**Kick-off: slewing rail-bound forging manipulator, 5 t**

Open-die forges with presses of 6 to 8 MN still turn their billets on crane chains. They need a manipulator on rails that takes a hot billet beside the track, swings it to the press, and holds, feeds and turns it between strokes. The driver rides on it and works by eye. We will build six a year. It is a middle-priced machine, but a standing press costs the forge more than a better part.

**Work**
- Billet 5 t, with a load moment of 100 kNm at the jaws; rounds of 300 to 600 mm.
- Jaws at least 4.5 m from the slewing axis.
- Billet axis no higher than 1,100 mm above the rail at its lowest, and a lift of 650 mm from there within 10 s.
- Tilt 5° nose up and 4° nose down.
- Endless billet rotation at 14 rpm and endless slewing at 2.5 rpm.
- Travel 35 m/min over a working length of 3.5 m.
- With the rated billet gripped, a press stroke may push it 40 mm down or 60 mm either way lengthwise without harm.
- A burst hose or lost power must not drop the billet or open the grip.

**Site**
- Gauge 3,000 mm, rail QU80.
- 380 V, three-phase, 50 Hz; 55 kW installed at most.
- Nothing higher than 4.0 m above the floor. Apart from the peel and tong, everything that slews stays within 3.6 m of the axis.
- At most 46 t with its track, for the foundation.
- Radiant heat, scale and shock, every shift.

**Our works**
We are heavy plate fabricators with a machine shop and a foundry. No machine table takes a frame over 2 m square, and the lathe takes 1.5 m between centres.

---

**What the billet does to the machine**

The billet weighs 49 kN. A moment of 100 kNm puts its centre 2.04 m ahead of the jaws, and the jaws sit 2.30 m ahead of the trunnions that carry the peel. With the tail held 2.5 m behind, the trunnions take 49 × (4.34 + 2.5) / 2.5 = 134 kN from the billet, plus about 75 kN from the empty peel. So about 210 kN hangs on the front and the tail must be held down.

The second load case is the press stroke. It moves the billet whatever we do, so the suspension has to yield before the structure does.

**Slewing above the wheels**

A turntable under the truck would have to span the wheel contacts, hypot(3.47, 3.0) = 4.6 m, and would work at only one place on the track. I put the deck on a 2,180 mm ball slewing ring on top of the truck, so it slews anywhere. Pump, tanks and valves ride on the deck, and only electricity crosses the joint, through a slip ring.

Ring seats this large cannot be machined after welding here. The ring is levelled and bedded in 5 mm of poured resin on both sides.

Slewed across the track, the billet tips the machine about a rail with 49 × (7.06 − 1.5) = 272 kNm. The tail carries 5.7 t of plate weights, which alone give about 200 kNm back. With the deck and truck I estimate a factor of 1.5, still to be tested.

The slew motor gives 0.25 l × 12 MPa / 2π × 32 × 6 = 92 kNm before losses, about 75 after. Bringing the billet's 5,000 × 7.06² = 249,000 kgm² to 3 rpm in 2 s takes 39 kNm. Deck and tong add their own inertia, so the run-up time is to be tested.

**Lifting without cylinders in the heat**

Cylinders straight above the peel would be simple, but their chromed rods would face the billet and its scale. I lay them inside the top beams, behind the posts. They push cranks on a 200 mm shaft whose 650 mm arms carry the hanger. Tie rods turn a second shaft in step, so the peel rises level without any synchronising control. Two cylinders of 100 mm bore hang from that shaft's arms and tilt the tail. They push with 188 kN at 12 MPa, where the billet asks 49 × 4.34 / 2.5 = 85 kN.

If the tilt cylinders stall, each tie crank carries 188 × 0.65 / 2 = 61 kNm, which is 305 kN on each of its two keys. In a hub of 60 mm they would bear about 510 MPa, and should they shear, the billet drops. So the hub reaches to the arm beside it and is 98 mm long, which leaves 305 kN / (97 × 10 mm²) = 314 MPa. Keys and cranks are of quenched and tempered 42CrMo4, which yields at about 550.

Rod travel and peel travel stay within about 6% of each other. The hardest case is the suspension on its lower stop, about 400 kN. Leaving out what the tail's upward push gives back through the tie rods, the cylinders then hold 400 × 1.06 = 424 kN. Two 160 mm bores give 482 kN at 12 MPa; 140 mm bores would need 13.8 MPa.

A full lift uses 30 l in 8 s. The 170 l/min pump supplies about 23 l of it and a 50 l accumulator the rest.

**Yielding to the press**

Three pots in the hanger hold 26 disc springs each, together about 4 kN/mm. Coils of this size would take a set, and the discs' friction damps the swing. From the empty position there are 85 mm down to the stop. The billet uses (210 − 75) / 4 = 34 mm and leaves about 50.

Lengthwise, two struts each hold one preloaded coil between two washers. It is compressed whichever way the peel moves, so it also centres the peel. Their travel is 80 mm each way.

**Peel and rotation**

The peel is a 42CrMo4 tube, 325 mm outside and 125 mm inside. At the thrust collar the billet bends it with 49 × 4.34 = 213 kNm and the tong with about 50 more, which over 3.3 × 10⁶ mm³ is 80 MPa before the dowel holes raise it locally. A weld there would sit at the worst place, so the collar is shrunk on and dowelled.

A welded front flange would last an estimated 320,000 turns at rated moment. At 16 rpm that is 333 hours of turning, perhaps less than a year. So the flange is forged in one with the peel, a dearer piece that we must buy turned, as at 3.1 m it is too long for our lathe. At the flange's root the billet's 49 × 3.57 = 175 kNm and at most 50 from the tong give 68 MPa. With a 25 mm fillet the notch at most doubles that to 136 MPa, where I estimate that 42CrMo4 of this thickness bears 190 without end. But a press stroke 40 mm down raises the billet's 49 kN to 70, and the notch to (70 × 3.57 + 50) / 3.3 × 2 = 182 MPa. That is too close for an estimate: the fatigue limit must be worked out, and the fillet enlarged if it falls short. The collar's dowel holes are worse off: a hole can triple the stress beside it, here from 80 to 240 MPa, so the peel may crack there in time.

The rotation motor gives 2 l × 12 MPa / 2π × 4 = 15 kNm, about 13 after losses. Friction from the billet in the bronze sleeves takes (164 + 115) kN × 0.1 × 0.163 m = 4.5 kNm. The rest is for the tong's own friction and an off-centre billet.

Oil leaks past a standing motor, so an off-centre billet could creep round. A spring-applied brake on the motor's second shaft end holds 15 / 4 = 3.8 kNm on the pinion shaft, and the motor's own oil lifts it.

**Holding the billet**

The grip cylinder turns with the peel and is fed through a rotary union, so its pull closes inside the turning parts and loads no thrust bearing. A 250 mm bore with a 90 mm rod pulls 42,700 mm² × 12 MPa = 512 kN. A toggle passes it to two levers.

The largest round is the worst, with about 220 kN a jaw. Ribs in the vee bite the hot steel. At an assumed coefficient of 0.6, and with jaw pins 1.0 m apart, they hold 0.6 × 220 × 1.0 = 132 kNm. Pushed 40 mm down, the springs add 40 × 4 × (2.5 / 6.84)² = 21 kN at the billet, and the jaws must hold 70 × 2.04 = 143 kNm. That takes a 280 mm grip bore, for 663 kN and 171 kNm; toggle and levers must be recalculated for it. The jaw pins run in hardened steel bushes, as bronze would not stand the heat.

**Truck and track**

Four 4 kW brake motors drive all four wheels, because the load slews over any of them. 960 rpm / 10 / 4 on 550 mm wheels is 41 m/min. Before losses they push with 16 kW / 0.69 m/s = 23 kN; bringing 45 t to speed in 2 s takes 16 kN. The near wheels guide, with 10 mm of play a side. The far wheels have 20 mm and take up gauge error.

**How six a year are made**

Frames are cut S355 plate, welded, with bearing seats bored after welding where the table allows. The carrier, 2.7 m long, is too big for it; how the bores for its two sleeves come into line is still to be worked out. Pillow blocks, rocker arms, tong cheeks, levers and jaws repeat often enough to pay for patterns. They are sand-cast, with draft, and with 4 mm of stock on milled faces. The rocker shafts are too long for the lathe, so their diameters differ only by what a grinding wheel removes: journal 200.02, hub seat 200.08, middle 201 mm.

Wheels, bearings, slewing ring, the turned peel, motors, pump, valves, disc springs and switchgear are bought.

**Hoses and cables**

Each lift cylinder takes 115 l/min, which a DN25 hose carries at 3.8 m/s. Pressure and return mains are DN32. Steel pipe runs along the frame. Hose joins it to pump, filters and valves, and goes to whatever moves. The supply comes from a floor box by a spring cable reel.

**Assembly and service**

Track, truck, ring and deck come first, then posts and lift cylinders. Both rockers are lowered into open bearings, and carrier, hanger and tong follow. The front shaft's split bronze shells can be changed without pulling an arm off it. A hatch in the deck floor reaches the ring's inner bolts and teeth as the deck slews.

The handrails are 1,100 mm high, as many sites ask, with a knee bar half way up. Rails of 760 to 870 mm would fall 230 to 340 mm short of that.

**Check against the brief**

- Billet of 5 t at 100 kNm: lift and suspension carry it; the peel may crack at the collar's dowel holes until these are gone; the jaws' bite is to be tested.
- Rounds: met, about 260 to 620 mm on the ribs.
- Reach: met, 5.0 m.
- Lowest axis and lift: met, 980 mm above the rail and 755 mm.
- Lift time: 8 s by calculation, to be tested.
- Tilt: met from about 280 mm of lift on, with at least 6° up and 5° down. Below that a switch stops the tail before it meets the deck, so the nose-up target is missed there. To the buyer: is 5° nose up needed that low?
- Rotation, slewing, travel speed: met by calculation at 16 rpm, 3 rpm and 41 m/min.
- Working length: met, 4.1 m between limit switches.
- Press stroke: about 50 mm down at the trunnions, which is more at the billet, and 80 mm lengthwise; the suspension meets it by calculation, the jaws' bite misses it with the 250 mm bore, and the peel's flange root is still to be proven for it. Spring rates, and the jaws' bite under the added moment, are to be tested.
- Burst hose or lost power: load-holding, burst and lock valves are fitted; to be tested.
- Gauge, rail and supply: met, 3,000 mm, QU80 and 380 V three-phase. Installed power: met, the motors add up to 37 + 4 × 4 + 0.75 + 0.37 + 0.25 = 54.4 kW of the 55.
- Height: met, 3.55 m with the arms fully raised. Slewing radius: met, 3.25 m at the platform's corner.
- Mass: estimated 41.8 t with track, to be weighed.
- Heat, scale and shock: not shown. Post shields, a screen before the driver, a felt ring on the peel and the springs are drawn; how hot pots, sleeves and hoses get beside the billet must be calculated.
- Cost: not costed; parts and hours must be priced to show a middle price.

Two weak spots must still go. One is the jaws' bite under a press stroke. For the 280 mm grip bore, toggle, levers and their pins have to be worked out at 663 kN, and hoses and lock valve need new room round the wider barrel. The other is the collar's dowel holes, from which the peel may crack. A tighter shrink fit must hold the collar without dowels, how tight is to be worked out, and so is whether the peel bears the notch at the fit's edges.

The model that follows still lacks both remedies. It can't be released before grip bore and shrink fit are in it, the flange root is proven for press strokes, the way to line up the carrier's bores is settled and the buyer has answered on the nose-up tilt at low lift.

design.py (build123d, millimetres) builds the pieces and their assembly, and ends with product, the parts list, where each made piece names the folder of its shop programs. Its other words: bodies: what moves as one, the first standing still; joins: how the copies of a body hold; joints: a tree, each at 0 in the pose drawn; stops: copies that meet at the end of a range; loops: pins that close a linkage; couples: gears, screws, belts and cables; followers: pushed along until they touch; springs: their two ends; cables: drawn only; order: each copy with the way it comes from, and how far; show: about six seconds of the product at work; stands: false if it is held, hung or bolted down; mounted: what a wall, door or bench holds; yearly: how many are made in a year; spec: the ratings, loads, sizes and flows of such a product; drives: what moves each axis; tools: tool points with their payload; tolerances: datums, sizes and fits that matter, by piece. Part 1 of 7:

FILE: design.py
"""Slewing rail-bound forging manipulator for billets of 5 t.

X runs along the rails toward the tong, Z up; the origin is on the floor under the slewing axis.
Plates are drawn about their middle plane, so that one piece serves both sides.
"""
from contextlib import contextmanager
from functools import cache
from math import acos, asin, atan2, cos, degrees, hypot, radians, sin, sqrt, tan

from build123d import *


SIDES = (-1, 1)  # near, far
PLAY = 1  # a side, between an eye and its fork
DRAFT = 1.5  # sand castings
PITCH = {6: 1, 8: 1.25, 10: 1.5, 12: 1.75, 16: 2, 20: 2.5, 22: 1.5, 24: 3, 30: 3.5, 33: 2, 42: 3, 48: 3, 56: 3, 60: 2, 64: 3}
PORT_PITCH = PITCH | {42: 2}  # M22, M33, M42, M60: oil ports, DIN 3852-1
CLEAR = {6: 6.6, 8: 9, 10: 11, 12: 13.5, 16: 17.5, 20: 22, 24: 26, 30: 33, 48: 50}  # clearance holes, ISO 273
HEX = {8: (13, 5.3), 10: (16, 6.4), 12: (18, 7.5), 16: (24, 10), 20: (30, 12.5), 24: (36, 15), 48: (75, 30)}  # across flats, head
RUN, TIGHT, SLIP = 0.15, 0.08, 0.2  # taken off a pin that runs, added to a seat that is pressed, and to a bore that is welded on
GREASE, GREASE_HOLE, JOURNAL_HOLE, GREASE_WELL, GREASE_SUNK = 10, 6, 8, 20, 12  # nipples DIN 71412
UNDERCUT, TOMMY, WRENCH_HOLE = 8, 10, 25  # behind a stud; the holes for the bar or pin wrench that tightens a rod
FACING, SHIM_T = 0.4, 3  # stock on thrust faces, ground after welding; shims are fitted at erection

# Track: crane rail QU80 on sole plates
GAUGE = 3000
RAIL_Y = GAUGE / 2
RAIL_H, RAIL_HEAD, RAIL_FOOT, RAIL_WEB = 130, 80, 130, 32
FOOT_EDGE, FOOT_SLOPE = 18, 0.25
SOLE_L, SOLE_W, SOLE_T, SOLE_ANCHOR = 240, 440, 30, 185
SOLE_X = [-3700 + 600 * k for k in range(18)]  # the track's length
RAIL_TOP = SOLE_T + RAIL_H
CLIP_T, CLIP_H, CLIP_NOSE, CLIP_BOLT, CLIP_HEEL = 80, 42, 45, 100, 135
STOP_T, STOP_W, STOP_H, STOP_RIB, STOP_RIB_T = 60, 280, 420, 400, 30
PAD_D, PAD_L, PAD_PLATE, PAD_PLATE_T = 200, 300, 250, 12  # two cellular buffers stop 46 t from full speed with 110 kN each
PAD_BOLTS = [(s * 100, t * 100) for s in SIDES for t in SIDES]
STOP_X, STOP_SOLE, STOP_ANCHORS = (SOLE_X[0] - PAD_L, SOLE_X[-1] + PAD_L), (-120, 520), (-60, 200, 460)  # the stops' faces; outward from these
FEED_X, FEED_FIX = STOP_X[0] - 300, 170  # the floor box that the trailing cable comes from
FLAG_L, FLAG_H, FLAG_T, FLAG_Y, FLAG_X, SWITCH_FIX = 950, 80, 10, 1290, (3925, -1125), 45  # cut the travel 900 before each stop

# Side beams and wheels
WHEEL_D, WHEEL_FLANGE, WHEEL_W, WHEEL_HUB = 550, 590, 160, 170
GUIDE_TREAD, FREE_TREAD = 100, 120  # for QU80: the near rail guides; the far wheels float, and take up the error of the gauge
AXLE_X, AXLE_Z = 1735, RAIL_TOP + WHEEL_D / 2
BEAM_IN, BEAM_OUT, BEAM_LIP = 1180, 1720, 25
BEAM_Y, BEAM_W = (BEAM_IN + BEAM_OUT + BEAM_LIP) / 2, BEAM_OUT + BEAM_LIP - BEAM_IN
BEAM_WEB, BEAM_FLANGE, BEAM_LOW, BEAM_HIGH = 25, 15, 200, 585
HOOD_R, HOOD_SLOPE = 310, 15
HOOD_TANGENT = (AXLE_X - HOOD_R * sin(radians(HOOD_SLOPE)), AXLE_Z + HOOD_R * cos(radians(HOOD_SLOPE)))
HOOD_RAMP = (HOOD_TANGENT[1] - BEAM_HIGH) / sin(radians(HOOD_SLOPE))
HOOD_FOOT = HOOD_TANGENT[0] - HOOD_RAMP * cos(radians(HOOD_SLOPE))
HOOD_PATH = [AXLE_Z - BEAM_LOW, (-90 - HOOD_SLOPE, HOOD_R), HOOD_RAMP]
NOSE_X = AXLE_X + HOOD_R + BEAM_FLANGE
WHEEL_WELL = 1425
DIAPHRAGM_X, STIFFENER_X = (-1080, -300, 300, 1080), (-300, 300)
JACK_PAD, JACK_T, JACK_RIB_X = 230, 20, 70
BUFFER_W, BUFFER_H, BUFFER_T, BUFFER_PLATE, BUFFER_Z = 420, 180, 60, 15, 305
BUFFER_BOLTS = [(s * 245, t * 55) for s in SIDES for t in SIDES]
COVER_W, COVER_T, COVER_BOLT, COVER_BOSS, COVER_BOSS_H, CUP_D, CUP_L = 220, 25, 84, 120, 20, 190, 53
COVER_BOLTS = [(s * COVER_BOLT, t * COVER_BOLT) for s in SIDES for t in SIDES]
ROLLER_BORE, ROLLER_D, ROLLER_W, ROLLER_SPLIT, ABUTMENT = 90, 160, 48, 135, 102  # sealed spherical roller bearing BS2-2218-2RS
AXLE_D, GEAR_SEAT, AXLE_COLLAR, AXLE_COLLAR_L = 110, 105, 130, 50
AXLE_IN, AXLE_OUT = BEAM_IN - SHIM_T + CUP_L, BEAM_OUT - CUP_L  # between the bearings
MODULE, BACKLASH, GEAR_W = 6, 0.3, 100
WHEEL_TEETH, TRAVEL_TEETH = 88, 22
GEAR_Y = RAIL_Y - WHEEL_HUB / 2 - GEAR_W / 2
TRAVEL_X = AXLE_X - MODULE * (WHEEL_TEETH + TRAVEL_TEETH) / 2
TRAVEL_PILOT, TRAVEL_PCD, MOTOR_SHAFT = 150, 250, 60
KEYS = {60: (18, 11, 7), 105: (28, 16, 10), 110: (28, 16, 10), 200: (45, 25, 15)}  # shaft: width, height, depth in the shaft, DIN 6885
WHEEL_KEY, GEAR_KEY = 160, 90
PAN_L, PAN_T, PAN_Y, PAN_PATH = 620, 3, BEAM_IN + 2, [30, (-90, 6), 14, (90, 6), 188]  # under each wheel gear
PAN_SCREWS = [(k * 250, PAN_Y + 12) for k in (-1, 0, 1)]  # from the axle

# Cross frame and slewing ring
GIRDER_X, GIRDER_W, GIRDER_WEB, GIRDER_END, GIRDER_LOW, GIRDER_FOOT = 900, 320, 20, 40, 230, 25
GIRDER_BOLTS = [(s * 100, z) for s in SIDES for z in (315, 535)]
GIRDER_DOWELS, SHEAR_D, SHEAR_L = [(s * 100, 425) for s in SIDES], 50, 100  # carry the 265 kN of a joint in shear
GIRDER_HALF, CABLE_HOLE = BEAM_IN - GIRDER_END, 100
FRAME_TOP, FRAME_T, FRAME_L, FRAME_WEB_Y = 560, 30, 2200, 930
SEAT_D, SEAT_BORE, SEAT_T, DECK_RING_T = 1990, 1780, 40, 50
CHOCK_T, CHOCK_LIP = 5, 10  # no table in the shop takes the welded seats, so the ring is levelled to 0.2 and bedded in resin
RING_D, RING_RACE, RING_H, RING_STEP, RING_Z = 2180, 2000, 110, 10, FRAME_TOP + SEAT_T + CHOCK_T
RING_TOP, RING_NIPPLES = RING_Z + RING_H + RING_STEP, (37.5, 127.5, 217.5, 307.5)
RING_INNER_PCD, RING_OUTER_PCD, RING_BOLTS = 1890, 2110, 24
SLEW_MODULE, RING_TEETH, SLEW_TEETH, SLEW_AT = 16, 108, 18, 150
SLEW_R = SLEW_MODULE * (RING_TEETH - SLEW_TEETH) / 2
SLEW_XY = (SLEW_R * cos(radians(SLEW_AT)), SLEW_R * sin(radians(SLEW_AT)))
SLEW_PILOT, SLEW_PCD = 330, 390
SLIP_D, SLIP_H, SLIP_PCD, SLIP_FOOT_PCD, SLIP_BORE = 240, 268, 290, 170, 90
HATCH_AT, HATCH_D, HATCH_PCD = (-905, 0), 160, 200  # slewing brings each inner bolt and every tooth under it
REEL_D, REEL_W, REEL_REACH, REEL_Z, REEL_FOOT_Z = 560, 260, 460, 450, 305  # behind the rear girder
REEL_BOLTS = [(s * 170, REEL_FOOT_Z + t * 35) for s in SIDES for t in SIDES]

# Deck
FLOOR_Z, FLOOR_T = RING_TOP + CHOCK_T + DECK_RING_T, 30
FLOOR_TOP, DECK_Z, DECK_T = FLOOR_Z + FLOOR_T, 1140, 20
DECK_LOW = DECK_Z - DECK_T
TAIL_X, FRONT_X, END_T, DECK_FRONT, THROAT_X = -2750, 2360, 30, 2400, 1700
WEB_IN, WEB_OUT, WEB_T, FLOOR_Y, WELL_Y = 660, 1160, 25, 1190, 640
WELL_X, RIB_X = -1100, (-1900, -1200, -200, 610, 1750)
WINDOW_X, WINDOW_Z = ((-630, -310), (-90, 400), (680, 1110)), (840, 1050)  # in the outer webs
PIT_DEPTH, PIT_WALL, GEAR_PIT, GEAR_PIT_X, LUG_PIT, LUG_PIT_X = 110, 8, (500, 500), 530, (650, 250), 305  # let the peel lie level at its lowest, and recoil there
TAIL_SWITCH_AT = (260, -460)  # in the near pit, under the tail lug and the rod eye
WALK_Y, WALK_REAR, WALK_R, EDGE_H, EDGE_T = 1400, -2060, 100, 75, 10
GUSSET_X, GUSSET_T, GUSSET_LOW = [-1700 + 710 * k for k in range(6)], 16, 830
STAGE_X, STAGE_Y = 1100, 2250  # the driver's platform
STAGE_RIB_X = (STAGE_X + 120, FRONT_X - 80)
NEAR_EDGE = [DECK_FRONT - WALK_R - WALK_REAR, (90, WALK_R - EDGE_T), 55]
STAGE_EDGE = [STAGE_Y - WALK_R - WALK_Y, (-90, WALK_R - EDGE_T), DECK_FRONT - STAGE_X - 2 * WALK_R, (-90, WALK_R - EDGE_T), STAGE_Y - WALK_R - WALK_Y + 155]
WEIGHT_L, WEIGHT_W, WEIGHT_T, WEIGHT_X = 1560, 1300, 135, -1950  # 1.5 against tipping when slewed with the rated load
WEIGHT_BOLTS = [(s * 600, t * 500) for s in SIDES for t in SIDES]
SIDE_WEIGHT, SIDE_WEIGHT_AT, SIDE_WEIGHT_BOLTS = (800, 430), [(-2330, s * (WEB_IN + WEB_OUT) / 2) for s in SIDES], [(s * 250, 0) for s in SIDES]
ACCESS_D = 60  # for a socket wrench
TUBE_D, TUBE_WALL, TUBE_R, BAR_D = 45, 4, 170, 32
HANDRAIL_Y, HANDRAIL_X, HANDRAIL_H, HANDRAIL_MID = 1370, -1455, 1080, 550  # to the tubes' middle
HANDRAIL_L, FAR_RAIL_L, STAGE_RAIL_L, STAGE_RAIL_H, STAGE_RAIL_MID = 3785, 2500, 760, 1080, 550
STANCHION_X = (870, 1750, 2630)  # from the handrail's rear leg
SIDE_RAIL_X, SIDE_RAIL_L, LADDER_X, LADDER_W, STILE_W, STILE_T, RUNG_Z = 1190, 450, 1680, 400, 70, 10, (540, 840)  # the way up
SCREEN_W, SCREEN_H, SCREEN_T = 440, 700, 5

# Posts, top beams and rear columns
POST_REAR, POST_FRONT, POST_Y, POST_W, POST_SIDE, POST_WALL = 1740, 2320, 880, 400, 30, 25
POST_BASE_T, POST_BASE_X, POST_BASE_W = 30, (1640, 2420), 560
POST_LOW, POST_TOP, POST_CAP_T, SHIELD_TOP, POST_FLANGE_W = DECK_Z + POST_BASE_T, 2620, 37, 2270, 90
CAP_STOCK, PILLOW_Z = 3, POST_TOP + POST_CAP_T + SHIM_T
RIB_L, RIB_H, RIB_T = 70, 240, 20
SIDE_RIB_X, FRONT_RIB_Y = (1760, 1930, 2100, 2280), (-180, -60, 60, 180)
SIGN_L, SIGN_H, SIGN_T, SIGN_AT = 500, 250, 3, (2025, 2350)
SIGN_SCREWS = [(s * (SIGN_L / 2 - 18), t * (SIGN_H / 2 - 18)) for s in SIDES for t in SIDES]
TOP_REAR, TOP_LOW, TOP_HIGH, TOP_W, TOP_T, TOP_WEB_Y = -20, 2230, 2615, 430, 20, 170
TOP_STIFFENER_X = (320, 690, 1220)
CROSS_L, CROSS_H, CROSS_WALL = 150, 400, 12
COLUMN_X, COLUMN_Y, COLUMN_L, COLUMN_W, COLUMN_WALL, COLUMN_TOP = -325, 740, 270, 180, 12, 3310
COLUMN_LID, TIE_D, TIE_WALL, TIE_Z = 20, 60, 5, 3270
BLOCK_L, BLOCK_EAR, BLOCK_CAP, BLOCK_BOLT = 420, 100, 200, 172  # rear bearings

# Rockers
ROCKER_X, ROCKER_Z, REAR_Z, SHAFT_D = 2120, 3040, 2600, 200
ARM_L, ARM_Y, ARM_HUB, ARM_TIP, ARM_POSE = 650, 420, 165, 110, -33
EYE_T, PRONG_T, PIN_D, BUSH_D = 80, 40, 80, 90
FORK_W = EYE_T + 2 * (PLAY + PRONG_T)
SLOT_W, SLOT_DEPTH, ARM_WEB = 86, 235, 60
PILLOW_W, PILLOW_BODY, PILLOW_BOSS, PILLOW_WEB, SLEEVE_D = 136, 120, 170, 34, 230
PILLOW_H, PILLOW_REAR, PILLOW_FRONT, PILLOW_EAR, PILLOW_BOLT, PILLOW_FOOT = ROCKER_Z - PILLOW_Z, 345, 205, 115, 165, 35
PILLOW_Y = FORK_W / 2 + PLAY + PILLOW_W / 2  # each side of the post's middle
FOOT_BOLTS = [(x, s * 42) for x in (-215, -70, 125) for s in SIDES]
FOOT_DOWELS = (-145, 30)  # take the thrust of cylinders and tie rods
FOOT_FIT, FOOT_ZONE = 0.1, 0.04  # they are tight in the post's cap and have this play in the block; both pairs of holes are bored to this position
FOOT_SEAT, FOOT_SEAT_L, FOOT_SEAT_W = 23, 56, 16
STOCK = 4  # machining allowance of the castings
CLAMP_HOLE = 7  # for the screws that hold a wide piece on the mill's table
PILLOW_CLAMPS = [(x, y) for x in (-150, 130) for y in (-290, -200)]
BUSH_RIM, BUSH_RIM_T, BUSH_PLAY, SHELL_SLIT, SHELL_PEG = 256, 8, 0.2, 2, 30
# The hubs are heated, pass the journals and shrink onto their seats. The shafts are too long for the lathe, so their steps are what a wheel takes off
JOURNAL_D, SHELL_BORE, SHAFT_BODY, CENTRE_HOLE = SHAFT_D + 0.02, SHAFT_D + 0.3, SHAFT_D + 1, 16
REAR_BUSH_L = COLUMN_W + 2 * (BUSH_RIM_T + BUSH_PLAY)
SHAFT_HALF, REAR_HALF = POST_Y + PILLOW_Y + PILLOW_W / 2, COLUMN_Y + COLUMN_W / 2 + BUSH_RIM_T
CRANK_L, CRANK_Y, CRANK_HUB, CRANK_TIP = 330, 570, 150, 70  # the parallelogram
LUG_T, STRAP_T, STRAP_H, SMALL_PIN, SMALL_BUSH = 60, 25, 110, 60, 70
SMALL_FORK = LUG_T + 2 * (PLAY + STRAP_T)
TIE_ROD_L, TIE_ROD_SLOPE = hypot(ROCKER_X - COLUMN_X, ROCKER_Z - REAR_Z), degrees(atan2(ROCKER_Z - REAR_Z, ROCKER_X - COLUMN_X))
ARM_KEY, ARM_KEY_Y, CRANK_KEY, KEY_PAIR = 280, 482, 150, (0, 180)  # two keys in each hub
COLLAR_L = COLUMN_Y - REAR_BUSH_L / 2 - PLAY - CRANK_Y - LUG_T / 2
PIN_HEAD, PIN_HEAD_T = 25, 10  # a head or end plate is so much wider than its pin, and so thick
PIN_WAY = PIN_D + PIN_HEAD + 10  # lets a pin through a wall

# Cylinders: bore, tube, rod, stroke, rod thread, piston, gland screws (size, count), eye, rod beyond the gland, its cross hole,
# piston seal's groove (diameter, width) to ISO 7425-1, ports, and the cap's spigot, which keeps the weld off the port
PORT, WIDE_PORT, MAIN_PORT = 22, 33, 42  # for hoses DN12, DN25 and DN32
LIFT = dict(bore=160, tube=203, rod=80, stroke=755, thread=48, piston=60, screws=(12, 8), eye=110, out=30, hole=TOMMY, seal=(139, 8.1), port=WIDE_PORT, spigot=20)
TILT = dict(bore=100, tube=133, rod=63, stroke=530, thread=48, piston=60, screws=(8, 8), eye=210, out=30, hole=TOMMY, seal=(84.5, 6.3), port=PORT, spigot=10)
GRIP = dict(bore=250, tube=299, rod=90, stroke=332, thread=64, piston=80, screws=None, eye=0, out=70, hole=WRENCH_HOLE, seal=(229, 8.1), port=WIDE_PORT, spigot=20)
CYLINDERS = {"Lift": LIFT, "Tilt": TILT, "Grip": GRIP}
CAP_T, NOSE_L, GLAND_L, GLAND_T, GRIP_COLLAR = 45, 25, 40, 30, 15  # the cap with its spigot
ROD_EYE, EYE_R, CORD, GROOVE_W, GROOVE_DEPTH = 140, 75, 5, 6.6, 4
BAND_T, BAND_W, BAND_EDGE, ROD_BAND_Z = 1.5, 9.7, 11, -30  # guide strip, cut from the roll and wound into its groove
CUP_T, CUP_W, CUP_Z, CUP_LIP = 7.5, 12.5, -5, 1.2  # the rod's U-cup, ISO 5597, and how far the rod spreads its lip
CROWN = 0.15  # a free piston seal stands out of the bore by this share of its groove's depth
SCRAPER_T, SCRAPER_W, SCRAPER_LIP, SCRAPER_Z = 4, 5, 2.75, 22  # ISO 6195 A
MOUTH, MOUTH_CONE, ROD_NECK, ROD_CONE = 2, 3, 4, 6  # seals are relieved where they pass port and cross hole, and are led in at 18 degrees
NECK_CORD, NECK_GROOVE_W, NECK_GROOVE_DEPTH = 6, 7, 5  # the seal between rod and piston
NECK_MOUTH, NECK_CONE, NECK_BLEND = 2.5, 3.5, 2  # the piston's lead-in for it: 20 degrees, rounded into the bore, ISO 3601-2
DEAD_L = CAP_T + 2 * NOSE_L + LIFT["piston"] + GLAND_L + GLAND_T + LIFT["out"] + ROD_EYE
ANCHOR = (505, 2400)  # the lift cylinder's fixed pin
HOSE_HOLE_X, HOSE_HOLE_D = (680, 1520), 80
OIL_BAR, SUCTION_PORT, PORT_DEPTH, NIPPLE_L = 120, 60, 18, 45
BURST_L, CHECK_L, COCK_L, LOCK_L, LOCK_H = 45, 100, 130, 90, 64  # burst valve, check valve, ball valve and the grip's lock valve

# Hanger, buffer pots and yoke
TRUNNION_X, TRUNNION_Z, TILT_POSE = 2720, 1142, 2.5
HANGER_EYE_W, HANGER_TOP, HANGER_BEAM_H, HANGER_BEAM_T, HANGER_BEAM_X = 200, 2420, 85, 120, 2685
HANGER_EYE_BEVEL = 40  # the rear corner clears the arm's fork at full lift
CHEEK_T, CHEEK_W, CHEEK_TOP = 80, 210, 1515
CHEEK_Y = ARM_Y + EYE_T + 2 * PLAY + CHEEK_T / 2
GUIDE_T, GUIDE_W, GUIDE_WINDOW, GUIDE_D, GUIDE_BUSH, GUIDE_BUSH_L = 70, 200, (1720, 2260), 50, 56, 60
SHELF_Z, SHELF_T, SHELF_X = 1575, 65, (2570, 2860)
POT_X = 2705  # on the line from hanger pin to trunnion, so that the rods are only pulled: 63 MPa in their studs at the lower stop
POT_PITCH, POT_D, POT_BORE, POT_RIM, POT_RIM_T, POT_BAND = 370, 245, 224, 272, 25, 14
POT_NECK, POT_NECK_H, POT_FLOOR, POT_L, BRIDGE_T, BRIDGE_L, POT_BOLT = 180, 35, 25, 490, 50, 480, 68
# Each pot holds a greased stack of disc springs: coils of this size would take a set, and the discs' friction damps the swing
DISC_D, DISC_BORE, DISC_T, DISC_H, DISC_FLAT, DISCS = 200, 92, 10, 15.6, 4, 26  # 138 kN at three quarters of flat; 4 kN/mm for the three stacks
STACK_L, STACK_FREE, SPRING_ROOM = 389, DISCS * DISC_H, 480  # as drawn they carry the empty peel, 75 kN
BUFFER_RISE, BUFFER_TRAVEL = 15, 85  # 8 kN at the upper stop, 390 at the lower; 5 t at 100 kNm asks 210 and leaves 51 for a blow
SEAT_PLATE, STEM_D, STEM_SPIGOT, HANG_ROD, HANG_THREAD, HANG_STUD, HANG_TOP, NUT_H = 30, DISC_BORE - 1, 9, 65, 48, 150, 2290, 38
HANG_ROOT, POT_BUSH, POT_BUSH_L = 56, 80, 50
YOKE_TOP, YOKE_T, YOKE_PIN_Z, YOKE_PIN, STOP_RING = 1540, 200, 1405, 104, 100
YOKE_ARCH, YOKE_LOW, STOP_RING_H = 1425, 1340, SHELF_Z - YOKE_TOP - BUFFER_RISE
SPRING_SEAT_Z = SHELF_Z + SHELF_T + POT_NECK_H + POT_FLOOR

# Carrier and peel: X along the peel from the trunnions
PEEL_D, PEEL_WALL, PEEL_PLAY, PEEL_SLEEVE = 325, 100, 0.3, 365
SLEEVE_BORE, SLEEVE_FLARE, FLARE_L = 325.2, 0.2, 50  # the ends are flared to the peel's slope under the rated billet, 2 in 1000
BLOCK_T, NOSE_FACE, TAIL_FACE = 180, -60, -2150
NOSE_HALF, NOSE_H, NOSE_SIDE = ARM_Y + PLAY, 265, 130
NOSE_TOP, SLEEVE_FEED = 250, -35  # the yoke swings over the nose block, ahead of its grease line
BARREL_D, BARREL_WALL = 426, 20
THRUST_D, THRUST_T, PEEL_COLLAR = 420, 20, 80
# The collar sits where the peel is bent most, so it isn't welded: it is heated, passes the journals, shrinks on and is dowelled
COLLAR_X, COLLAR_BORE, COLLAR_DOWELS, COLLAR_DOWEL_IN = NOSE_FACE + THRUST_T + PEEL_COLLAR / 2, 324.8, (45, 135, 225, 315), 25
PEG_D, PEG_L, PEG_IN, PEG_PCD = 8, 30, 18, 392  # dowels that keep the thrust rings from turning
NOSE_D, NOSE_BORE, NOSE_RING, NOSE_COVER, NOSE_PCD, NOSE_BOLTS, FELT_D, FELT_T = 530, 430, 115, 20, 480, 12, 400, 10
PEEL_TEETH, TURN_TEETH = 104, 26
TURN_Z, TURN_PILOT, TURN_PCD = MODULE * (PEEL_TEETH + TURN_TEETH) / 2, 172, 280
PEEL_TAIL = TAIL_FACE - THRUST_T - GEAR_W
TAIL_D, TAIL_T, TAIL_PCD, TAIL_SCREW_PCD, GRIP_FLANGE_T, DOWEL_D, DOWEL_L = 420, 40, 370, 265, 30, 25, 60
GUARD_R, GUARD_TOP_R, GUARD_T, GUARD_W, GUARD_BACK = 328, 100, 3, 140, 6
GUARD_LEAN = degrees(asin((GUARD_R - GUARD_TOP_R) / TURN_Z))
GUARD_SIDE = sqrt(TURN_Z ** 2 - (GUARD_R - GUARD_TOP_R) ** 2)
GUARD_PATH = [40, (60 + GUARD_LEAN, GUARD_R), GUARD_SIDE, (180 - 2 * GUARD_LEAN, GUARD_TOP_R), GUARD_SIDE, (60 + GUARD_LEAN, GUARD_R), 40]
GUARD_BOLTS, SPACER_TUBE, SPACER_WALL = [(s * 190, 350) for s in SIDES], 22, 4
TILT_PIN, TAIL_LUG_Z, TAIL_SHOULDER = (-2500, -250), (-230, -40), ((345, 70), (150, TURN_Z + 180))
STRUT_PIN, STRUT_Y, STRUT_ANCHOR, STRUT_LUG_R = (-350, 50), 360, (1170, 1580), 60  # the axial buffers
PEDESTAL_L, PEDESTAL_FOOT, PEDESTAL_BOLTS = 490, (680, 120, 30), [(s * 305, t * 30) for s in SIDES for t in SIDES]
CLEVIS_L, CLEVIS_DEPTH, CLEVIS_H = 150, 95, 100
STRUT_D, STRUT_BORE, STRUT_CAP, STRUT_FLANGE, STRUT_PCD, STRUT_ROD, STRUT_STEM, STRUT_THREAD = 180, 164, 25, 240, 212, 70, 56, 42
STRUT_ROOM, STRUT_WASHER, STRUT_SPACER, STRUT_SPACER_WALL, STRUT_STOP, STRUT_STOP_WALL = 145, 25, 163, 3, 76, 5
RECOIL_D, RECOIL_WIRE, RECOIL_L, RECOIL_FREE, RECOIL_COILS, RECOIL = 156, 26, 600, 700, 14, 80  # the two hold the peel still up to 29 kN either way; 53 at the stops
STRUT_TUBE = STRUT_ROOM + 2 * STRUT_WASHER + RECOIL_L

# Tong: in the carrier's coordinates
FLANGE_D, FLANGE_X, HEAD_FLANGE_T, FLANGE_PCD, FLANGE_BOLTS, SPIGOT_L = 540, 845, 50, 440, 16, 15
FLANGE_T, FLANGE_ROOT = 70, 25  # forged in one with the peel; the fillet at its root clears the bolts' heads
HEAD_REAR, HEAD_FRONT, HEAD_IN, HEAD_WALL, HEAD_T = FLANGE_X + HEAD_FLANGE_T, 2000, 170, 50, 100
HEAD_CORNER, HEAD_CORNER_R, HEAD_RIB, HEAD_RIM = 345, 100, 36, 34
HUB_T, HUB_H, HUB_BULGE, HUB_PAD, HUB_PAD_X, HUB_PAD_H = 150, 520, 125, 96, 968, 112
EYE_X, HEAD_EYE, HEAD_EYE_BOSS, RIM_RIB_X = 1425, 150, 256, 1360
PIVOT_X, PIVOT_Z, PIVOT_BOSS, PIVOT_D, PIVOT_BUSH = 1860, 442, 140, 120, 135
KEEPER_L, KEEPER_W, KEEPER_T, KEEPER_BOLT = 230, 50, 12, 92
FACE_T, FACE_H, FACE_NOTCH, FACE_FLANGE, FACE_BOLT_Y, FACE_BOLT_Z = 35, 720, 285, 38, 245, (-240, -85, 85, 240)
LEVER_T, LEVER_L, LEVER_TAIL, LEVER_TAIL_R, LEVER_BEND, LEVER_BOSS = 140, 440, 640, 72, 12.5, 200
LEVER_POSE, LEVER_SHUT, LEVER_OPEN = -4.4, -18.3, 17.2  # rounds of 455, 275 and 740
LINK_L, LINK_R, LINK_T, LINK_SPACER, SLIDER_PIN, SLIDER_R = 440, 65, 50, 50, 110, 80
SHOE_D, SHOE_IN, GUIDE_BAR_X, GUIDE_BAR_W, GUIDE_BAR_T = 70, 35, (1360, 1800), 40, 20
DRAW_D, DRAW_BUSH, DRAW_HOLE = 90, 105, 140
JAW_L, JAW_W, JAW_SLOT, JAW_FLOOR, JAW_APEX, JAW_LIP, JAW_VEE, JAW_TOP = 320, 430, 143, 108, 145, 255, 120, 95
JAW_OUT, JAW_IN, JAW_BUSH_BORE = 30, 22, PIN_D + 0.25  # swivel against the lever
JAW_BAND, JAW_STEP, JAW_RIB, JAW_GRIP = 70, 14, 24, 392  # the lip stands out at the sides, and a rib runs from it toward the pin
TOOTH_H, TOOTH_W, TOOTH_PITCH, TOOTH_COUNT = 8, 20, 40, 7  # cross ribs bite the hot billet: at 0.6 of 220 kN a jaw they hold 132 kNm on the largest round, the worst
COTTER_D, COTTER_END, WASHER_D, WASHER_T = 13, 22, 112, 10  # split pin ISO 1234

# Oil supply and switchgear
STAND_AT, STAND_L, STAND_W, STAND_WALL, STAND_TOP, STAND_LID = (-540, -1030), 300, 150, 8, 2280, 20
MANIFOLD_X, MANIFOLD_Y, MANIFOLD_H = (-560, -60), (-1170, -990), 220
MANIFOLD_Z = STAND_TOP + STAND_LID
PIPE_Y, BEAM_PIPE_Z, BEAM_PIPE_END, PIPE_BLOCK_T = -1135, (2335, 2400, 2465), 600, 60
ELBOW_W, ELBOW_H, ELBOW_PORT = 70, 90, 45
RISER_X, RISER_Y, RISER_Z, DOWN_X = -850, (-1088, -1017), 2400, (-110, -190)  # pressure, return
MAIN_D, MAIN_WALL, MAIN_R, LINE_D, LINE_WALL = 42, 5, 110, 28, 3
MAIN_BORE, LINE_BORE = MAIN_D - 2 * MAIN_WALL, LINE_D - 2 * LINE_WALL
DECK_PIPE_X, DECK_PIPE_Y = (-1590, -200), (-1225, -1305)
LOOP_L, LOOP_H = 380, 390
LOOP_REACH, LOOP_TURN = 240, (60, 70)  # from the foot of each down pipe to its loop
TABLE_AT, TABLE_L, TABLE_W, TABLE_H, TABLE_T = (1095, -930), 450, 400, 330, 10
# Valve face ISO 4401-07 (size 16), about the middle of its four M10; the pilot oil comes by hose, so X and Y stay blank
VALVE_BOLTS, VALVE_SCREWS = [(s * 34.95, t * 50.8) for s in SIDES for t in SIDES], [(36.55, 16.7), (-36.55, 0.8)]
VALVE_PORTS, VALVE_PINS = {"P": (20.65, 0.8), "T": (20.65, 32.5), "A": (-20.65, 16.7), "B": (-20.65, -15.1)}, [(34.95, -25.8), (-34.95, 32.5)]
VALVE_W, VALVE_Y, VALVE_FOOT = 140, -1069, 80
BAR_L, BAR_W, BAR_H, BAR_BOLTS = 420, 170, 100, [(s * 170, t * 105) for s in SIDES for t in SIDES]  # the subplate on the table
TABLE_VALVES, MANIFOLD_VALVES = (-VALVE_W, 0, VALVE_W), (-320 - VALVE_W, -320)  # slew, rotation, grip; tilt, lift
FILTER_AT, FILTER_D, FILTER_PCD = ((545, -1130), (1470, -1080)), 195, 230
BOTTLE_AT, BOTTLE_PCD = (-1420, -940), 330
SMALL_BOTTLE_AT, SMALL_BOTTLE_PCD = ((1390, 100), (1620, 100)), 120  # under the near top beam, from its middle outward
PUMP_AT, PUMP_FEET = (-1400, -150), [(s * 178, t * 143) for s in SIDES for t in SIDES]  # IEC 225S
TANK_AT, TANK = (-2240, 540), (960, 1200, 760)
HEADER_AT, HEADER, HEADER_Z = (-2445, -500), (570, 700, 590), 2570
HEADER_BENT = (HEADER[1], HEADER[0], HEADER[2])  # its shell is bent the long way, to clear the brake
TANK_T, LID_T, LID_OVER, BOSS_WALL, BOSS_L, OUTLET = 5, 10, 15, 16, 30, (430, 90)
DRAIN_AT = {"pump drain": (400, 330), "slew drain": (400, 410), "turn drain": (400, 490)}
MANHOLE_AT, MANHOLE_D, MANHOLE_PCD, MANHOLE_T, GASKET_T, LEVEL_AT = (-210, -90), 320, 360, 6, 2, (150, -520)
TANK_WAYS, BAFFLE_Y, BAFFLE_X, BAFFLE_H, DROP_D, DROP_WALL, DROP_L = ((-450, 50), (-450, 420), (-450, 650)), 220, -200, 500, 70, 5, 620  # drain and two sight glasses
LEG_W, LEG_WALL, LEG_IN = 60, 4, 45
COOLER_BOLTS, PILOT_AT, PILOT_PCD = [(s * 130, t * 220) for s in SIDES for t in SIDES], (110, -60), 215
CABINET_AT, CABINET_L, CABINET_W, CABINET_H, CABINET_T, CABINET_LIP = (-1965, -860), 650, 300, 1030, 3, 45
DOOR_X, DOOR_Z, DOOR_STRIP = CABINET_L / 2 - 25, (-450, 0, 450), (25, 1000, 6)
DOOR_SCREWS = [(s * DOOR_X, z) for s in SIDES for z in DOOR_Z]
PANEL_L, PANEL_H, PANEL_T, PANEL_OFF, PANEL_RAIL_X = 520, 900, 6, 20, 180  # the rails lie between the units' screws
SWITCHGEAR = {  # screws each side of the middle, height, depth, terminals in a row, places on the panel
    "Breaker": (65, 160, 110, 3, [(-170, 310)]),
    "Travel breaker": (35, 100, 90, 3, [(-20, 310)]),
    "Transformer": (90, 140, 150, 4, [(150, 310)]),
    "Contactor": (55, 170, 130, 3, [(-190, 90)]),
    "Pump starter": (55, 200, 130, 3, [(-55, 90)]),
    "Inverter": (100, 330, 200, 4, [(148, 50)]),
    "Motor starter": (35, 90, 100, 3, [(-200 + 95 * k, -175) for k in range(4)]),
    "Power strip": (200, 60, 50, 20, [(0, -280)]),
    "Control strip": (200, 50, 40, 48, [(0, -360)]),
}
BREAKER_AT, EARTH_AT, DOOR_EARTH_AT, HANDLE_NECK = SWITCHGEAR["Breaker"][4][0], (225, -180), (225, -300), 20
JUNCTION_X, JUNCTION_FIX = -2540, 150
GREASE_AT, GREASE_PCD = (1320, 800), 160
DESK_AT, DESK_L, DESK_W, DESK_H, DESK_T = (2080, 1800), 300, 700, 640, 6
LEVER_BANK_FIX, STOP_BUTTON_Y = 180, 255
SEAT_AT, SEAT_PCD = (1520, 1800), 240


# Sketches and features that many pieces share

def polar(radius, angle, about=(0, 0)):
    return about[0] + radius * cos(radians(angle)), about[1] + radius * sin(radians(angle))


def circle_of(pcd, count, start=0, about=(0, 0)):
    return [polar(pcd / 2, start + 360 * k / count, about) for k in range(count)]


def moved(points, x, y):
    return [(a + x, b + y) for a, b in points]


def outline(*corners):
    """A face through corners (x, y), or (x, y, radius) where they are rounded."""
    with BuildSketch() as sketch:
        Polygon(*[corner[:2] for corner in corners], align=None)
        for corner in corners:
            if len(corner) > 2:
                fillet(sketch.vertices().sort_by_distance((*corner[:2], 0))[0], corner[2])
    return sketch.sketch


def span(x0, x1, y0, y1, radius=0):
    rounding = (radius,) if radius else ()
    return outline(*[(x, y, *rounding) for x, y in ((x0, y0), (x1, y0), (x1, y1), (x0, y1))])


def oblong(length, width, radius=0):
    return span(-length / 2, length / 2, -width / 2, width / 2, radius)


def both_ways(*corners):
    """A face that is symmetric about Y, from the corners of its right half."""
    return outline(*corners, *[(-c[0], *c[1:]) for c in reversed(corners) if c[0]])


def belt(*circles):
    """The face inside a belt round circles (x, y, radius), taken anticlockwise."""
    pairs = list(zip(circles, circles[1:] + circles[:1]))
    normals = [degrees(atan2(b[1] - a[1], b[0] - a[0]) - acos((a[2] - b[2]) / hypot(b[0] - a[0], b[1] - a[1]))) for a, b in pairs]
    with BuildSketch() as sketch:
        with BuildLine():
            for (a, b), before, normal in zip(pairs, normals[-1:] + normals, normals):
                ThreePointArc(*[polar(a[2], before + (normal - before) % 360 * k / 2, a) for k in range(3)])
                Line(polar(a[2], normal, a), polar(b[2], normal, b))
        make_face()
    return sketch.sketch


def band(path, thickness):
    """The edge of a bent strip that starts along X. path: lengths of flats, and (angle, inside radius) of bends, positive toward Y."""
    point, heading = (0, 0), 0
    with BuildSketch() as sketch:
        with BuildLine():
            Line(point, (0, thickness))
            for part in path:
                if isinstance(part, tuple):
                    angle, inside = part
                    hand = 1 if angle > 0 else -1
                    radius = inside + thickness * (angle > 0)
                    centre = polar(radius, heading + 90 * hand, point)
                    for r in (inside, inside + thickness):
                        ThreePointArc(*[polar(r, heading - 90 * hand + angle * k / 2, centre) for k in range(3)])
                    heading += angle
                    point = polar(radius, heading - 90 * hand, centre)
                else:
                    end = polar(part, heading, point)
                    Line(point, end)
                    Line(polar(thickness, heading + 90, point), polar(thickness, heading + 90, end))
                    point = end
            Line(point, polar(thickness, heading + 90, point))
        make_face()
    return sketch.sketch


def trough(width, height, thickness, lip=0):
    """The path of a strip bent to a U of these outside sizes, with lips turned in if they are given."""
    bend, corner = (90, 2 * thickness), 3 * thickness
    leg = [lip - corner, bend, height - 2 * corner] if lip else [height - corner]
    return [*leg, bend, width - 2 * corner, bend, *reversed(leg)]


def teeth(module, count, tip=1, root=1.25, backlash=BACKLASH):
    """An involute wheel, 20 degrees, with a tooth on X and the root fillets that a hob leaves."""
    pitch, slope = module * count / 2, tan(radians(20))
    base, low, high = pitch * cos(radians(20)), pitch - root * module, pitch + tip * module
    involute = lambda r: degrees(tan(acos(base / r)) - acos(base / r))
    half = lambda r: 90 / count - degrees(backlash / 2 / pitch) + involute(pitch) - involute(r)
    nose = 0.2 * module  # the radius on the hob's tip, whose centre lies so deep
    deep = root * module - nose

    def fillet_point(roll):
        x, y = (value * (1 + nose / hypot(roll, deep)) for value in (roll, deep))
        return hypot(x, pitch - y), half(pitch) + degrees((deep * slope + nose / cos(radians(20)) + roll) / pitch - atan2(x, pitch - y))

    start = fillet_point(deep / slope)[0]
    flank = [fillet_point(0), fillet_point(deep / slope / 2)] + [(r, half(r)) for r in (start + (high - start) * (k / 4) ** 1.5 for k in range(5))]
    edges = []
    for k in range(count):
        at, after = 360 * k / count, 360 * (k + 1) / count
        for hand in SIDES:
            points = [polar(r, at + hand * angle) for r, angle in flank]
            edges += [Edge.make_three_point_arc(*points[j:j + 3]) for j in (0, 2, 4)]
        edges.append(Edge.make_line(polar(high, at - half(high)), polar(high, at + half(high))))
        edges.append(Edge.make_line(polar(low, at + flank[0][1]), polar(low, after - flank[0][1])))
    return Face(Wire(edges))


def plate(face, thickness, mode=Mode.ADD):
    """Extrudes a face to both sides of its plane."""
    extrude(face, thickness / 2, both=True, mode=mode)


def turned(*corners, mode=Mode.ADD):
    """Revolves corners (diameter, z) about Z."""
    revolve(Plane.XZ * outline(*[(c[0] / 2, *c[1:]) for c in corners]), Axis.Z, mode=mode)


def round_bar(diameter, z0, z1, at=(0, 0), mode=Mode.ADD):
    with Locations((*at, (z0 + z1) / 2)):
        Cylinder(diameter / 2, abs(z1 - z0), mode=mode)


def block(x0, x1, y0, y1, z0, z1, mode=Mode.ADD):
    with Locations(((x0 + x1) / 2, (y0 + y1) / 2, (z0 + z1) / 2)):
        Box(abs(x1 - x0), abs(y1 - y0), abs(z1 - z0), mode=mode)


def holes(diameter, points=((0, 0),)):
    """Through holes along Z."""
    with Locations(*points):
        Hole(diameter / 2)


def facing(point, way, x_way=None):
    """A place whose Z points that way."""
    return Location(Plane(origin=point, z_dir=way, x_dir=x_way))


def bored(diameter, depth, places):
    """Flat-ended holes that go in against the Z of their places."""
    with Locations(*places):
        Cylinder(diameter / 2, depth, align=(Align.CENTER, Align.CENTER, Align.MAX), mode=Mode.SUBTRACT)


def drilled(diameter, depth, places):
    """Blind holes that end in the drill's point."""
    point = diameter / 2 / tan(radians(59))
    bored(diameter, depth, places)
    with Locations(*[place * Pos(0, 0, -depth - point / 2) for place in places]):
        Cone(0, diameter / 2, point, mode=Mode.SUBTRACT)


def tapped(size, depth, places):
    """Blind threads, drilled three pitches deeper."""
    drilled(size - PITCH[size], depth + 3 * PITCH[size], places)
    bored(size, depth, places)


def on_face(z, points, way=1):
    return [facing((x, y, z), (0, 0, way)) for x, y in points]


def radial(radius, angle):
    return facing((*polar(radius, angle), 0), (*polar(1, angle), 0))


def grease_way(depth, places, sunk=0):
    """A passage with the thread of a nipple, which may lie sunk in a well."""
    if sunk:
        drilled(GREASE_WELL, sunk, places)
    drilled(GREASE - PITCH[GREASE], depth, places)
    bored(GREASE, sunk + 15, places)


def cross_drilled(rod, diameter, *heights, hole=TOMMY):
    with BuildPart() as piece:
        add(rod)
        bored(hole, diameter, [facing((diameter / 2, 0, z), (1, 0, 0)) for z in heights])
    return piece.part


def stud_length(size):
    """A diameter of thread, behind its undercut."""
    return size + UNDERCUT + 2


def keyway(bore, angles=(0,)):
    """The keyways of a hub, turned from X."""
    width, height, depth = KEYS[bore]
    for angle in angles:
        plate(Rot(0, 0, angle) * span(0, bore / 2 + height - depth + 0.4, -width / 2, width / 2), 2 * FORK_W, Mode.SUBTRACT)


def key_seat(shaft, length, z, angle=0):
    """A round-ended seat in a shaft that lies along Z."""
    width, height, depth = KEYS[shaft]
    floor = Plane(origin=(*polar(shaft / 2 - depth, angle), z), x_dir=(0, 0, 1), z_dir=(*polar(1, angle), 0))
    with BuildSketch(floor) as slot:
        SlotOverall(length, width)
    extrude(slot.sketch, height, mode=Mode.SUBTRACT)


def flat_piece(face, thickness, *drillings):
    """A plate with through holes, each (diameter, points)."""
    with BuildPart() as piece:
        plate(face, thickness)
        for diameter, points in drillings:
            holes(diameter, points)
    return piece.part


def ring_piece(diameter, bore, thickness, *drillings):
    with BuildPart() as piece:
        Cylinder(diameter / 2, thickness)
        for size, points in ([(bore, [(0, 0)])] if bore else []) + list(drillings):
            holes(size, points)
    return piece.part


def box_piece(length, width, wall, height):
    """A length of rectangular hollow section, along Z."""
    with BuildPart() as piece:
        with BuildSketch() as section:
            RectangleRounded(length, width, 2 * wall)
            RectangleRounded(length - 2 * wall, width - 2 * wall, wall, mode=Mode.SUBTRACT)
        extrude(amount=height / 2, both=True)
    return piece.part


def sleeve_piece(diameter, bore, length):
    """A turned sleeve with lead-ins, about its middle."""
    with BuildPart() as piece:
        Cylinder(diameter / 2, length)
        Hole(bore / 2)
        chamfer(piece.edges().filter_by(GeomType.CIRCLE), 1)
    return piece.part


def bent_tube(diameter, wall, radius, *corners):
    """A tube through corners (x, y), with one bend radius."""
    with BuildPart() as piece:
        with BuildLine() as path:
            FilletPolyline(*corners, radius=radius)
        with BuildSketch(Plane(origin=corners[0], z_dir=Vector(corners[1]) - Vector(corners[0]))):
            Circle(diameter / 2)
            Circle(diameter / 2 - wall, mode=Mode.SUBTRACT)
        sweep(path=path.line)
    return piece.part


# Linkage: where the pins lie as the machine is parked

def on_carrier(x, z):
    return polar(hypot(x, z), degrees(atan2(z, x)) - TILT_POSE, (TRUNNION_X, TRUNNION_Z))


def between(a, b):
    """Length and slope from a to b."""
    return hypot(b[0] - a[0], b[1] - a[1]), degrees(atan2(b[1] - a[1], b[0] - a[0]))


def tail_pin(lever):
    return polar(LEVER_TAIL, 180 + LEVER_BEND + lever, (PIVOT_X, PIVOT_Z))


def slider_at(lever):
    x, z = tail_pin(lever)
    return x + sqrt(LINK_L ** 2 - (z - SLIDER_PIN) ** 2)


FRONT_SHAFT, REAR_SHAFT = (ROCKER_X, ROCKER_Z), (COLUMN_X, REAR_Z)
FRONT_TIP, REAR_TIP = polar(ARM_L, ARM_POSE, FRONT_SHAFT), polar(ARM_L, ARM_POSE, REAR_SHAFT)
LIFT_PIN = polar(ARM_L, ARM_POSE - 90, FRONT_SHAFT)
FRONT_CRANK, REAR_CRANK = polar(CRANK_L, ARM_POSE - 90, FRONT_SHAFT), polar(CRANK_L, ARM_POSE - 90, REAR_SHAFT)
TAIL_PIN, STRUT_END = on_carrier(*TILT_PIN), on_carrier(*STRUT_PIN)
STRUT_L, STRUT_SLOPE = between(STRUT_ANCHOR, STRUT_END)
STRUT_SEAT = CLEVIS_L + STRUT_CAP + STRUT_ROOM  # the rear washer, from the fixed pin
SLIDER_X = slider_at(LEVER_POSE)
GRIP_SHUT = round(slider_at(LEVER_SHUT) - 2) - SLIDER_X  # the piston's way back to its stop
GRIP_END = PEEL_TAIL - TAIL_T - GRIP_COLLAR  # the barrel's mouth
DRAW_L = SLIDER_X + GRIP_SHUT - SLIDER_R - (GRIP_END + GRIP_COLLAR + GRIP["out"])
RING_HOLES = circle_of(RING_OUTER_PCD, RING_BOLTS)


# Track

def foot_height(y):
    return FOOT_EDGE + (RAIL_FOOT / 2 - y) * FOOT_SLOPE

@cache
def make_rail():
    with BuildPart() as rail:
        section = both_ways((RAIL_FOOT / 2, 0), (RAIL_FOOT / 2, FOOT_EDGE), (RAIL_WEB / 2, foot_height(RAIL_WEB / 2), 15),
                            (RAIL_WEB / 2, RAIL_H - 41, 12), (RAIL_HEAD / 2, RAIL_H - 35), (RAIL_HEAD / 2, RAIL_H, 8))
        plate(section, STOP_X[1] - STOP_X[0] - 0.5)
    return rail.part


@cache
def make_sole_plate():
    with BuildPart() as sole:
        plate(oblong(SOLE_L, SOLE_W), SOLE_T)
        holes(20, [(0, s * CLIP_BOLT) for s in SIDES])
        holes(CLEAR[24], [(0, s * SOLE_ANCHOR) for s in SIDES])  # for the foundation bolts
    return sole.part


@cache
def make_rail_clip():
    toe = RAIL_FOOT / 2 + PLAY
    with BuildPart() as clip:
        plate(outline((toe, 0), (CLIP_HEEL, 0), (CLIP_HEEL, CLIP_H), (CLIP_NOSE, CLIP_H), (CLIP_NOSE, foot_height(CLIP_NOSE)), (toe, foot_height(toe))), CLIP_T)
        bored(CLEAR[20], CLIP_H, [facing((CLIP_BOLT, CLIP_H, 0), (0, 1, 0))])
    return clip.part


@cache
def make_stop_sole():
    """X runs outward from the stop's face."""
    return flat_piece(span(*STOP_SOLE, -SOLE_W / 2, SOLE_W / 2), SOLE_T, (CLEAR[24], [(x, s * SOLE_ANCHOR) for x in STOP_ANCHORS for s in SIDES]))


@cache
def make_track_stop():  # keeps the rail from creeping too
    return flat_piece(both_ways((STOP_W / 2, 0), (STOP_W / 2, STOP_H, 30)), STOP_T, (16, moved(PAD_BOLTS, 0, BUFFER_Z - SOLE_T)))


@cache
def make_stop_rib():
    return flat_piece(outline((0, 0), (STOP_RIB, 0), (STOP_RIB, 30), (30, STOP_H - 20), (0, STOP_H - 20)), STOP_RIB_T)


@cache
def make_track_buffer():
    with BuildPart() as pad:
        extrude(oblong(PAD_PLATE, PAD_PLATE, 10), PAD_PLATE_T)
        turned((0, 0), (PAD_D, 0), (PAD_D, PAD_L, 20), (0, PAD_L))
        holes(CLEAR[16], PAD_BOLTS)
    return pad.part


@cache
def make_feed_box():
    """Stands on the floor; the cable leaves along X through its strain relief."""
    with BuildPart() as box:
        block(-40, 40, -FEED_FIX - 25, FEED_FIX + 25, 0, 10)
        extrude(oblong(260, 260, 10), 160, dir=(0, 0, 1))
        with Locations(facing((170, 0, 50), (1, 0, 0))):
            Cylinder(35, 100)
        holes(CLEAR[12], [(0, s * FEED_FIX) for s in SIDES])  # for its floor anchors
    return box.part


@cache
def make_limit_flag():
    return flat_piece(both_ways((FLAG_L / 2, 0), (FLAG_L / 2, FLAG_H, 10)), FLAG_T)


def fixings(at, half):
    return [(at[0] + s * half, at[1]) for s in SIDES]


@cache
def make_limit_switch():
    with BuildPart() as switch:
        block(-SWITCH_FIX - 10, SWITCH_FIX + 10, -25, 25, 0, 4)
        block(-30, 30, -25, 25, 4, 65)
        holes(CLEAR[6], fixings((0, 0), SWITCH_FIX))
    return switch.part


# Side beams

def beam_web():
    """The web, humped over the wheels, with the seats of the hub covers."""
    with BuildPart() as web:
        with BuildSketch():
            with BuildLine():
                radius = HOOD_R - 0.5  # root gap under the hood
                tangent = polar(radius, 90 + HOOD_SLOPE, (AXLE_X, AXLE_Z))
                Polyline((0, BEAM_LOW), (AXLE_X + radius, BEAM_LOW), (AXLE_X + radius, AXLE_Z))
                RadiusArc((AXLE_X + radius, AXLE_Z), tangent, -radius)
                Polyline(tangent, (HOOD_FOOT + 0.5 / sin(radians(HOOD_SLOPE)), BEAM_HIGH), (0, BEAM_HIGH))
                mirror(about=Plane.YZ)
            make_face()
        extrude(amount=BEAM_WEB / 2, both=True)
        holes(CUP_D, [(s * AXLE_X, AXLE_Z) for s in SIDES])
        holes(16, [point for s in SIDES for point in moved(COVER_BOLTS, s * AXLE_X, AXLE_Z)])
    return web.part


@cache
def make_outer_web():
    with BuildPart() as web:
        add(beam_web())
        holes(ACCESS_D, [point for s in SIDES for point in moved(GIRDER_BOLTS, s * GIRDER_X, 0)])
    return web.part


@cache
def make_inner_web():
    with BuildPart() as web:
        add(beam_web())
        holes(CLEAR[30], [point for s in SIDES for point in moved(GIRDER_BOLTS, s * GIRDER_X, 0)])
        holes(SHEAR_D, [point for s in SIDES for point in moved(GIRDER_DOWELS, s * GIRDER_X, 0)])
        holes(TRAVEL_PILOT, [(s * TRAVEL_X, AXLE_Z) for s in SIDES])
        holes(16, [point for s in SIDES for point in circle_of(TRAVEL_PCD, 4, 45, (s * TRAVEL_X, AXLE_Z))])
    return web.part


@cache
def make_beam_sole():
    near, far = BEAM_IN + BEAM_WEB + 10, BEAM_OUT - BEAM_WEB - 10
    face = both_ways((NOSE_X, BEAM_IN), (NOSE_X, near), (WHEEL_WELL, near, 30), (WHEEL_WELL, far, 30), (NOSE_X, far), (NOSE_X, BEAM_IN + BEAM_W))
    return flat_piece(face, BEAM_FLANGE, (6, fixings((0, FLAG_Y), SWITCH_FIX) + [point for s in SIDES for point in moved(PAN_SCREWS, s * AXLE_X, 0)]))


@cache
def make_gear_pan():
    with BuildPart() as pan:
        plate(band(PAN_PATH, PAN_T), PAN_L)
        bored(CLEAR[6], PAN_T, [facing((y - PAN_Y, 0, x), (0, -1, 0)) for x, y in PAN_SCREWS])
    return pan.part


@cache
def make_beam_top():
    return flat_piece(oblong(2 * round(HOOD_FOOT - BEAM_FLANGE * sin(radians(HOOD_SLOPE)) - 0.5, 1), BEAM_W), BEAM_FLANGE)


@cache
def make_wheel_hood():
    with BuildPart() as hood:
        plate(band(HOOD_PATH, BEAM_FLANGE), BEAM_W)
        bored(12, BEAM_FLANGE, [facing((BUFFER_Z - BEAM_LOW + z, BEAM_FLANGE, y), (0, 1, 0)) for y, z in BUFFER_BOLTS])
    return hood.part


@cache
def make_beam_diaphragm():
    return flat_piece(oblong(BEAM_OUT - BEAM_IN - 2 * BEAM_WEB, BEAM_HIGH - BEAM_LOW), BEAM_FLANGE, (100, [(0, 0)]))


@cache
def make_beam_stiffener():
    return flat_piece(oblong(BEAM_LIP, BEAM_HIGH - BEAM_LOW), BEAM_FLANGE)


@cache
def make_jack_pad():
    return flat_piece(oblong(JACK_PAD, JACK_PAD, 15), JACK_T)


@cache
def make_jack_rib():
    return flat_piece(outline((0, -JACK_PAD / 2 + 15), (45, -JACK_PAD / 2 + 15), (45, 50, 60), (12, JACK_PAD / 2 - 15), (0, JACK_PAD / 2 - 15)), JACK_T)


@cache
def make_buffer_plate():
    return flat_piece(oblong(BEAM_W - 20, BUFFER_H + 20, 10), BUFFER_PLATE, (CLEAR[12], BUFFER_BOLTS))


@cache
def make_buffer_block():
    return flat_piece(oblong(BUFFER_W, BUFFER_H, 12), BUFFER_T)


@cache
def make_hub_cover():
    """A square flange with the cup that holds an axle bearing."""
    with BuildPart() as cover:
        extrude(oblong(COVER_W, COVER_W, 20), COVER_T)
        round_bar(COVER_BOSS, COVER_T, COVER_T + COVER_BOSS_H)
        round_bar(CUP_D - 0.1, -CUP_L, 0)
        round_bar(ROLLER_D - 0.03, -CUP_L, ROLLER_W - CUP_L, mode=Mode.SUBTRACT)
        round_bar(ROLLER_SPLIT + 10, -CUP_L, 0, mode=Mode.SUBTRACT)
        holes(CLEAR[16], COVER_BOLTS)
        holes(GREASE)
    return cover.part


@cache
def make_cover_shim():  # under the inner cover: it leaves the bearings their own end play
    return flat_piece(oblong(COVER_W, COVER_W, 20), SHIM_T, (CUP_D + 1, [(0, 0)]), (CLEAR[16], COVER_BOLTS))


@cache
def make_wheel(width):
    hub, rim, tread = WHEEL_HUB / 2, WHEEL_W / 2, width / 2
    half = [(AXLE_D, hub), (190, hub), (200, 22), (WHEEL_D - 110, 22), (WHEEL_D - 90, rim), (WHEEL_FLANGE, rim), (WHEEL_FLANGE, tread + 2), (WHEEL_D, tread)]
    with BuildPart() as wheel:
        turned(*half, *[(d, -z) for d, z in reversed(half)])
        keyway(AXLE_D)
    return wheel.part


@cache
def make_axle():
    """Z is the distance from the track's middle. Each seat is a step larger than the last, up to the collar that the wheel stops on."""
    collar = RAIL_Y + WHEEL_HUB / 2
    with BuildPart() as axle:
        steps = [(ROLLER_BORE + 0.02, AXLE_IN - ROLLER_W), (ABUTMENT, AXLE_IN), (GEAR_SEAT + TIGHT, GEAR_Y - GEAR_W / 2), (AXLE_D + TIGHT, collar - WHEEL_HUB),
                 (AXLE_COLLAR, collar), (ABUTMENT, collar + AXLE_COLLAR_L), (ROLLER_BORE + 0.02, AXLE_OUT), (0, AXLE_OUT + ROLLER_W)]
        corners = []
        for (before, _), (d, z) in zip([(0, 0), *steps], steps):
            corners += [(before, z), (d - 2, z), (d, z + 1)] if d > before else [(before, z - 1), (before - 2, z), (d, z)]
        turned(*corners)
        key_seat(AXLE_D, WHEEL_KEY, RAIL_Y)
        key_seat(GEAR_SEAT, GEAR_KEY, GEAR_Y)
    return axle.part


@cache
def make_bearing_inner_ring():
    return ring_piece(ROLLER_SPLIT - 0.1, ROLLER_BORE, ROLLER_W)


@cache
def make_bearing_outer_ring():
    return ring_piece(ROLLER_D, ROLLER_SPLIT, ROLLER_W)


def keyed_gear(count, bore):
    with BuildPart() as gear:
        plate(teeth(MODULE, count), GEAR_W)
        holes(bore)
        keyway(bore)
    return gear.part


@cache
def make_wheel_gear():
    return keyed_gear(WHEEL_TEETH, GEAR_SEAT)


@cache
def make_travel_pinion():
    return keyed_gear(TRAVEL_TEETH, MOTOR_SHAFT)


@cache
def make_key(shaft, length):
    """Drawn in its seat in a shaft along Z."""
    width, height, depth = KEYS[shaft]
    with BuildPart() as key:
        with BuildSketch(Plane(origin=(shaft / 2 - depth, 0, 0), x_dir=(0, 0, 1), z_dir=(1, 0, 0))):
            SlotOverall(length - 0.4, width - 0.04)
        extrude(amount=height)
    return key.part


TRAVEL_REACH = GEAR_Y - BEAM_IN  # from the motor's flange to the middle of its pinion
TURN_REACH = BLOCK_T + THRUST_T + GEAR_W / 2


def motor_shaft(reach):
    with BuildPart() as shaft:
        round_bar(MOTOR_SHAFT + 0.04, -60, reach + GEAR_W / 2)
        round_bar(MOTOR_SHAFT + 15, reach - GEAR_W / 2 - 8, reach - GEAR_W / 2)
        key_seat(MOTOR_SHAFT, GEAR_KEY, reach)
    return shaft.part


@cache
def make_travel_motor():
    """Brake motor on a coaxial reducer; its flange lies on z = 0, its shaft points along Z."""
    with BuildPart() as motor:
        neck = TRAVEL_REACH - GEAR_W / 2 - 10
        turned((0, -800), (230, -800), (260, -770), (260, -650), (285, -650), (285, -300), (240, -290), (205, -250), (205, -20), (300, -20), (300, 0),
               (TRAVEL_PILOT - 0.1, 0), (TRAVEL_PILOT - 0.1, 30), (120, neck), (0, neck))
        block(-70, 70, 120, 200, -520, -380)  # terminal box
        bored(CLEAR[16], 20, on_face(0, circle_of(TRAVEL_PCD, 4, 45)))
        with Locations(*[(x, y, -535) for x, y in circle_of(TRAVEL_PCD + 30, 4, 45)]):
            Cylinder(36, 530, mode=Mode.SUBTRACT)
        round_bar(MOTOR_SHAFT + 0.2, -60.1, neck, mode=Mode.SUBTRACT)
    return motor.part


@cache
def make_travel_shaft():
    return motor_shaft(TRAVEL_REACH)



@cache
def make_girder_web():
    return flat_piece(span(-GIRDER_HALF, GIRDER_HALF, GIRDER_LOW, FRAME_TOP - FRAME_T), GIRDER_WEB, (CABLE_HOLE, [(0, AXLE_Z)]))


@cache
def make_reel_web():
    """The girder web that carries the cable reel."""
    with BuildPart() as web:
        add(make_girder_web())
        holes(16, REEL_BOLTS)
    return web.part
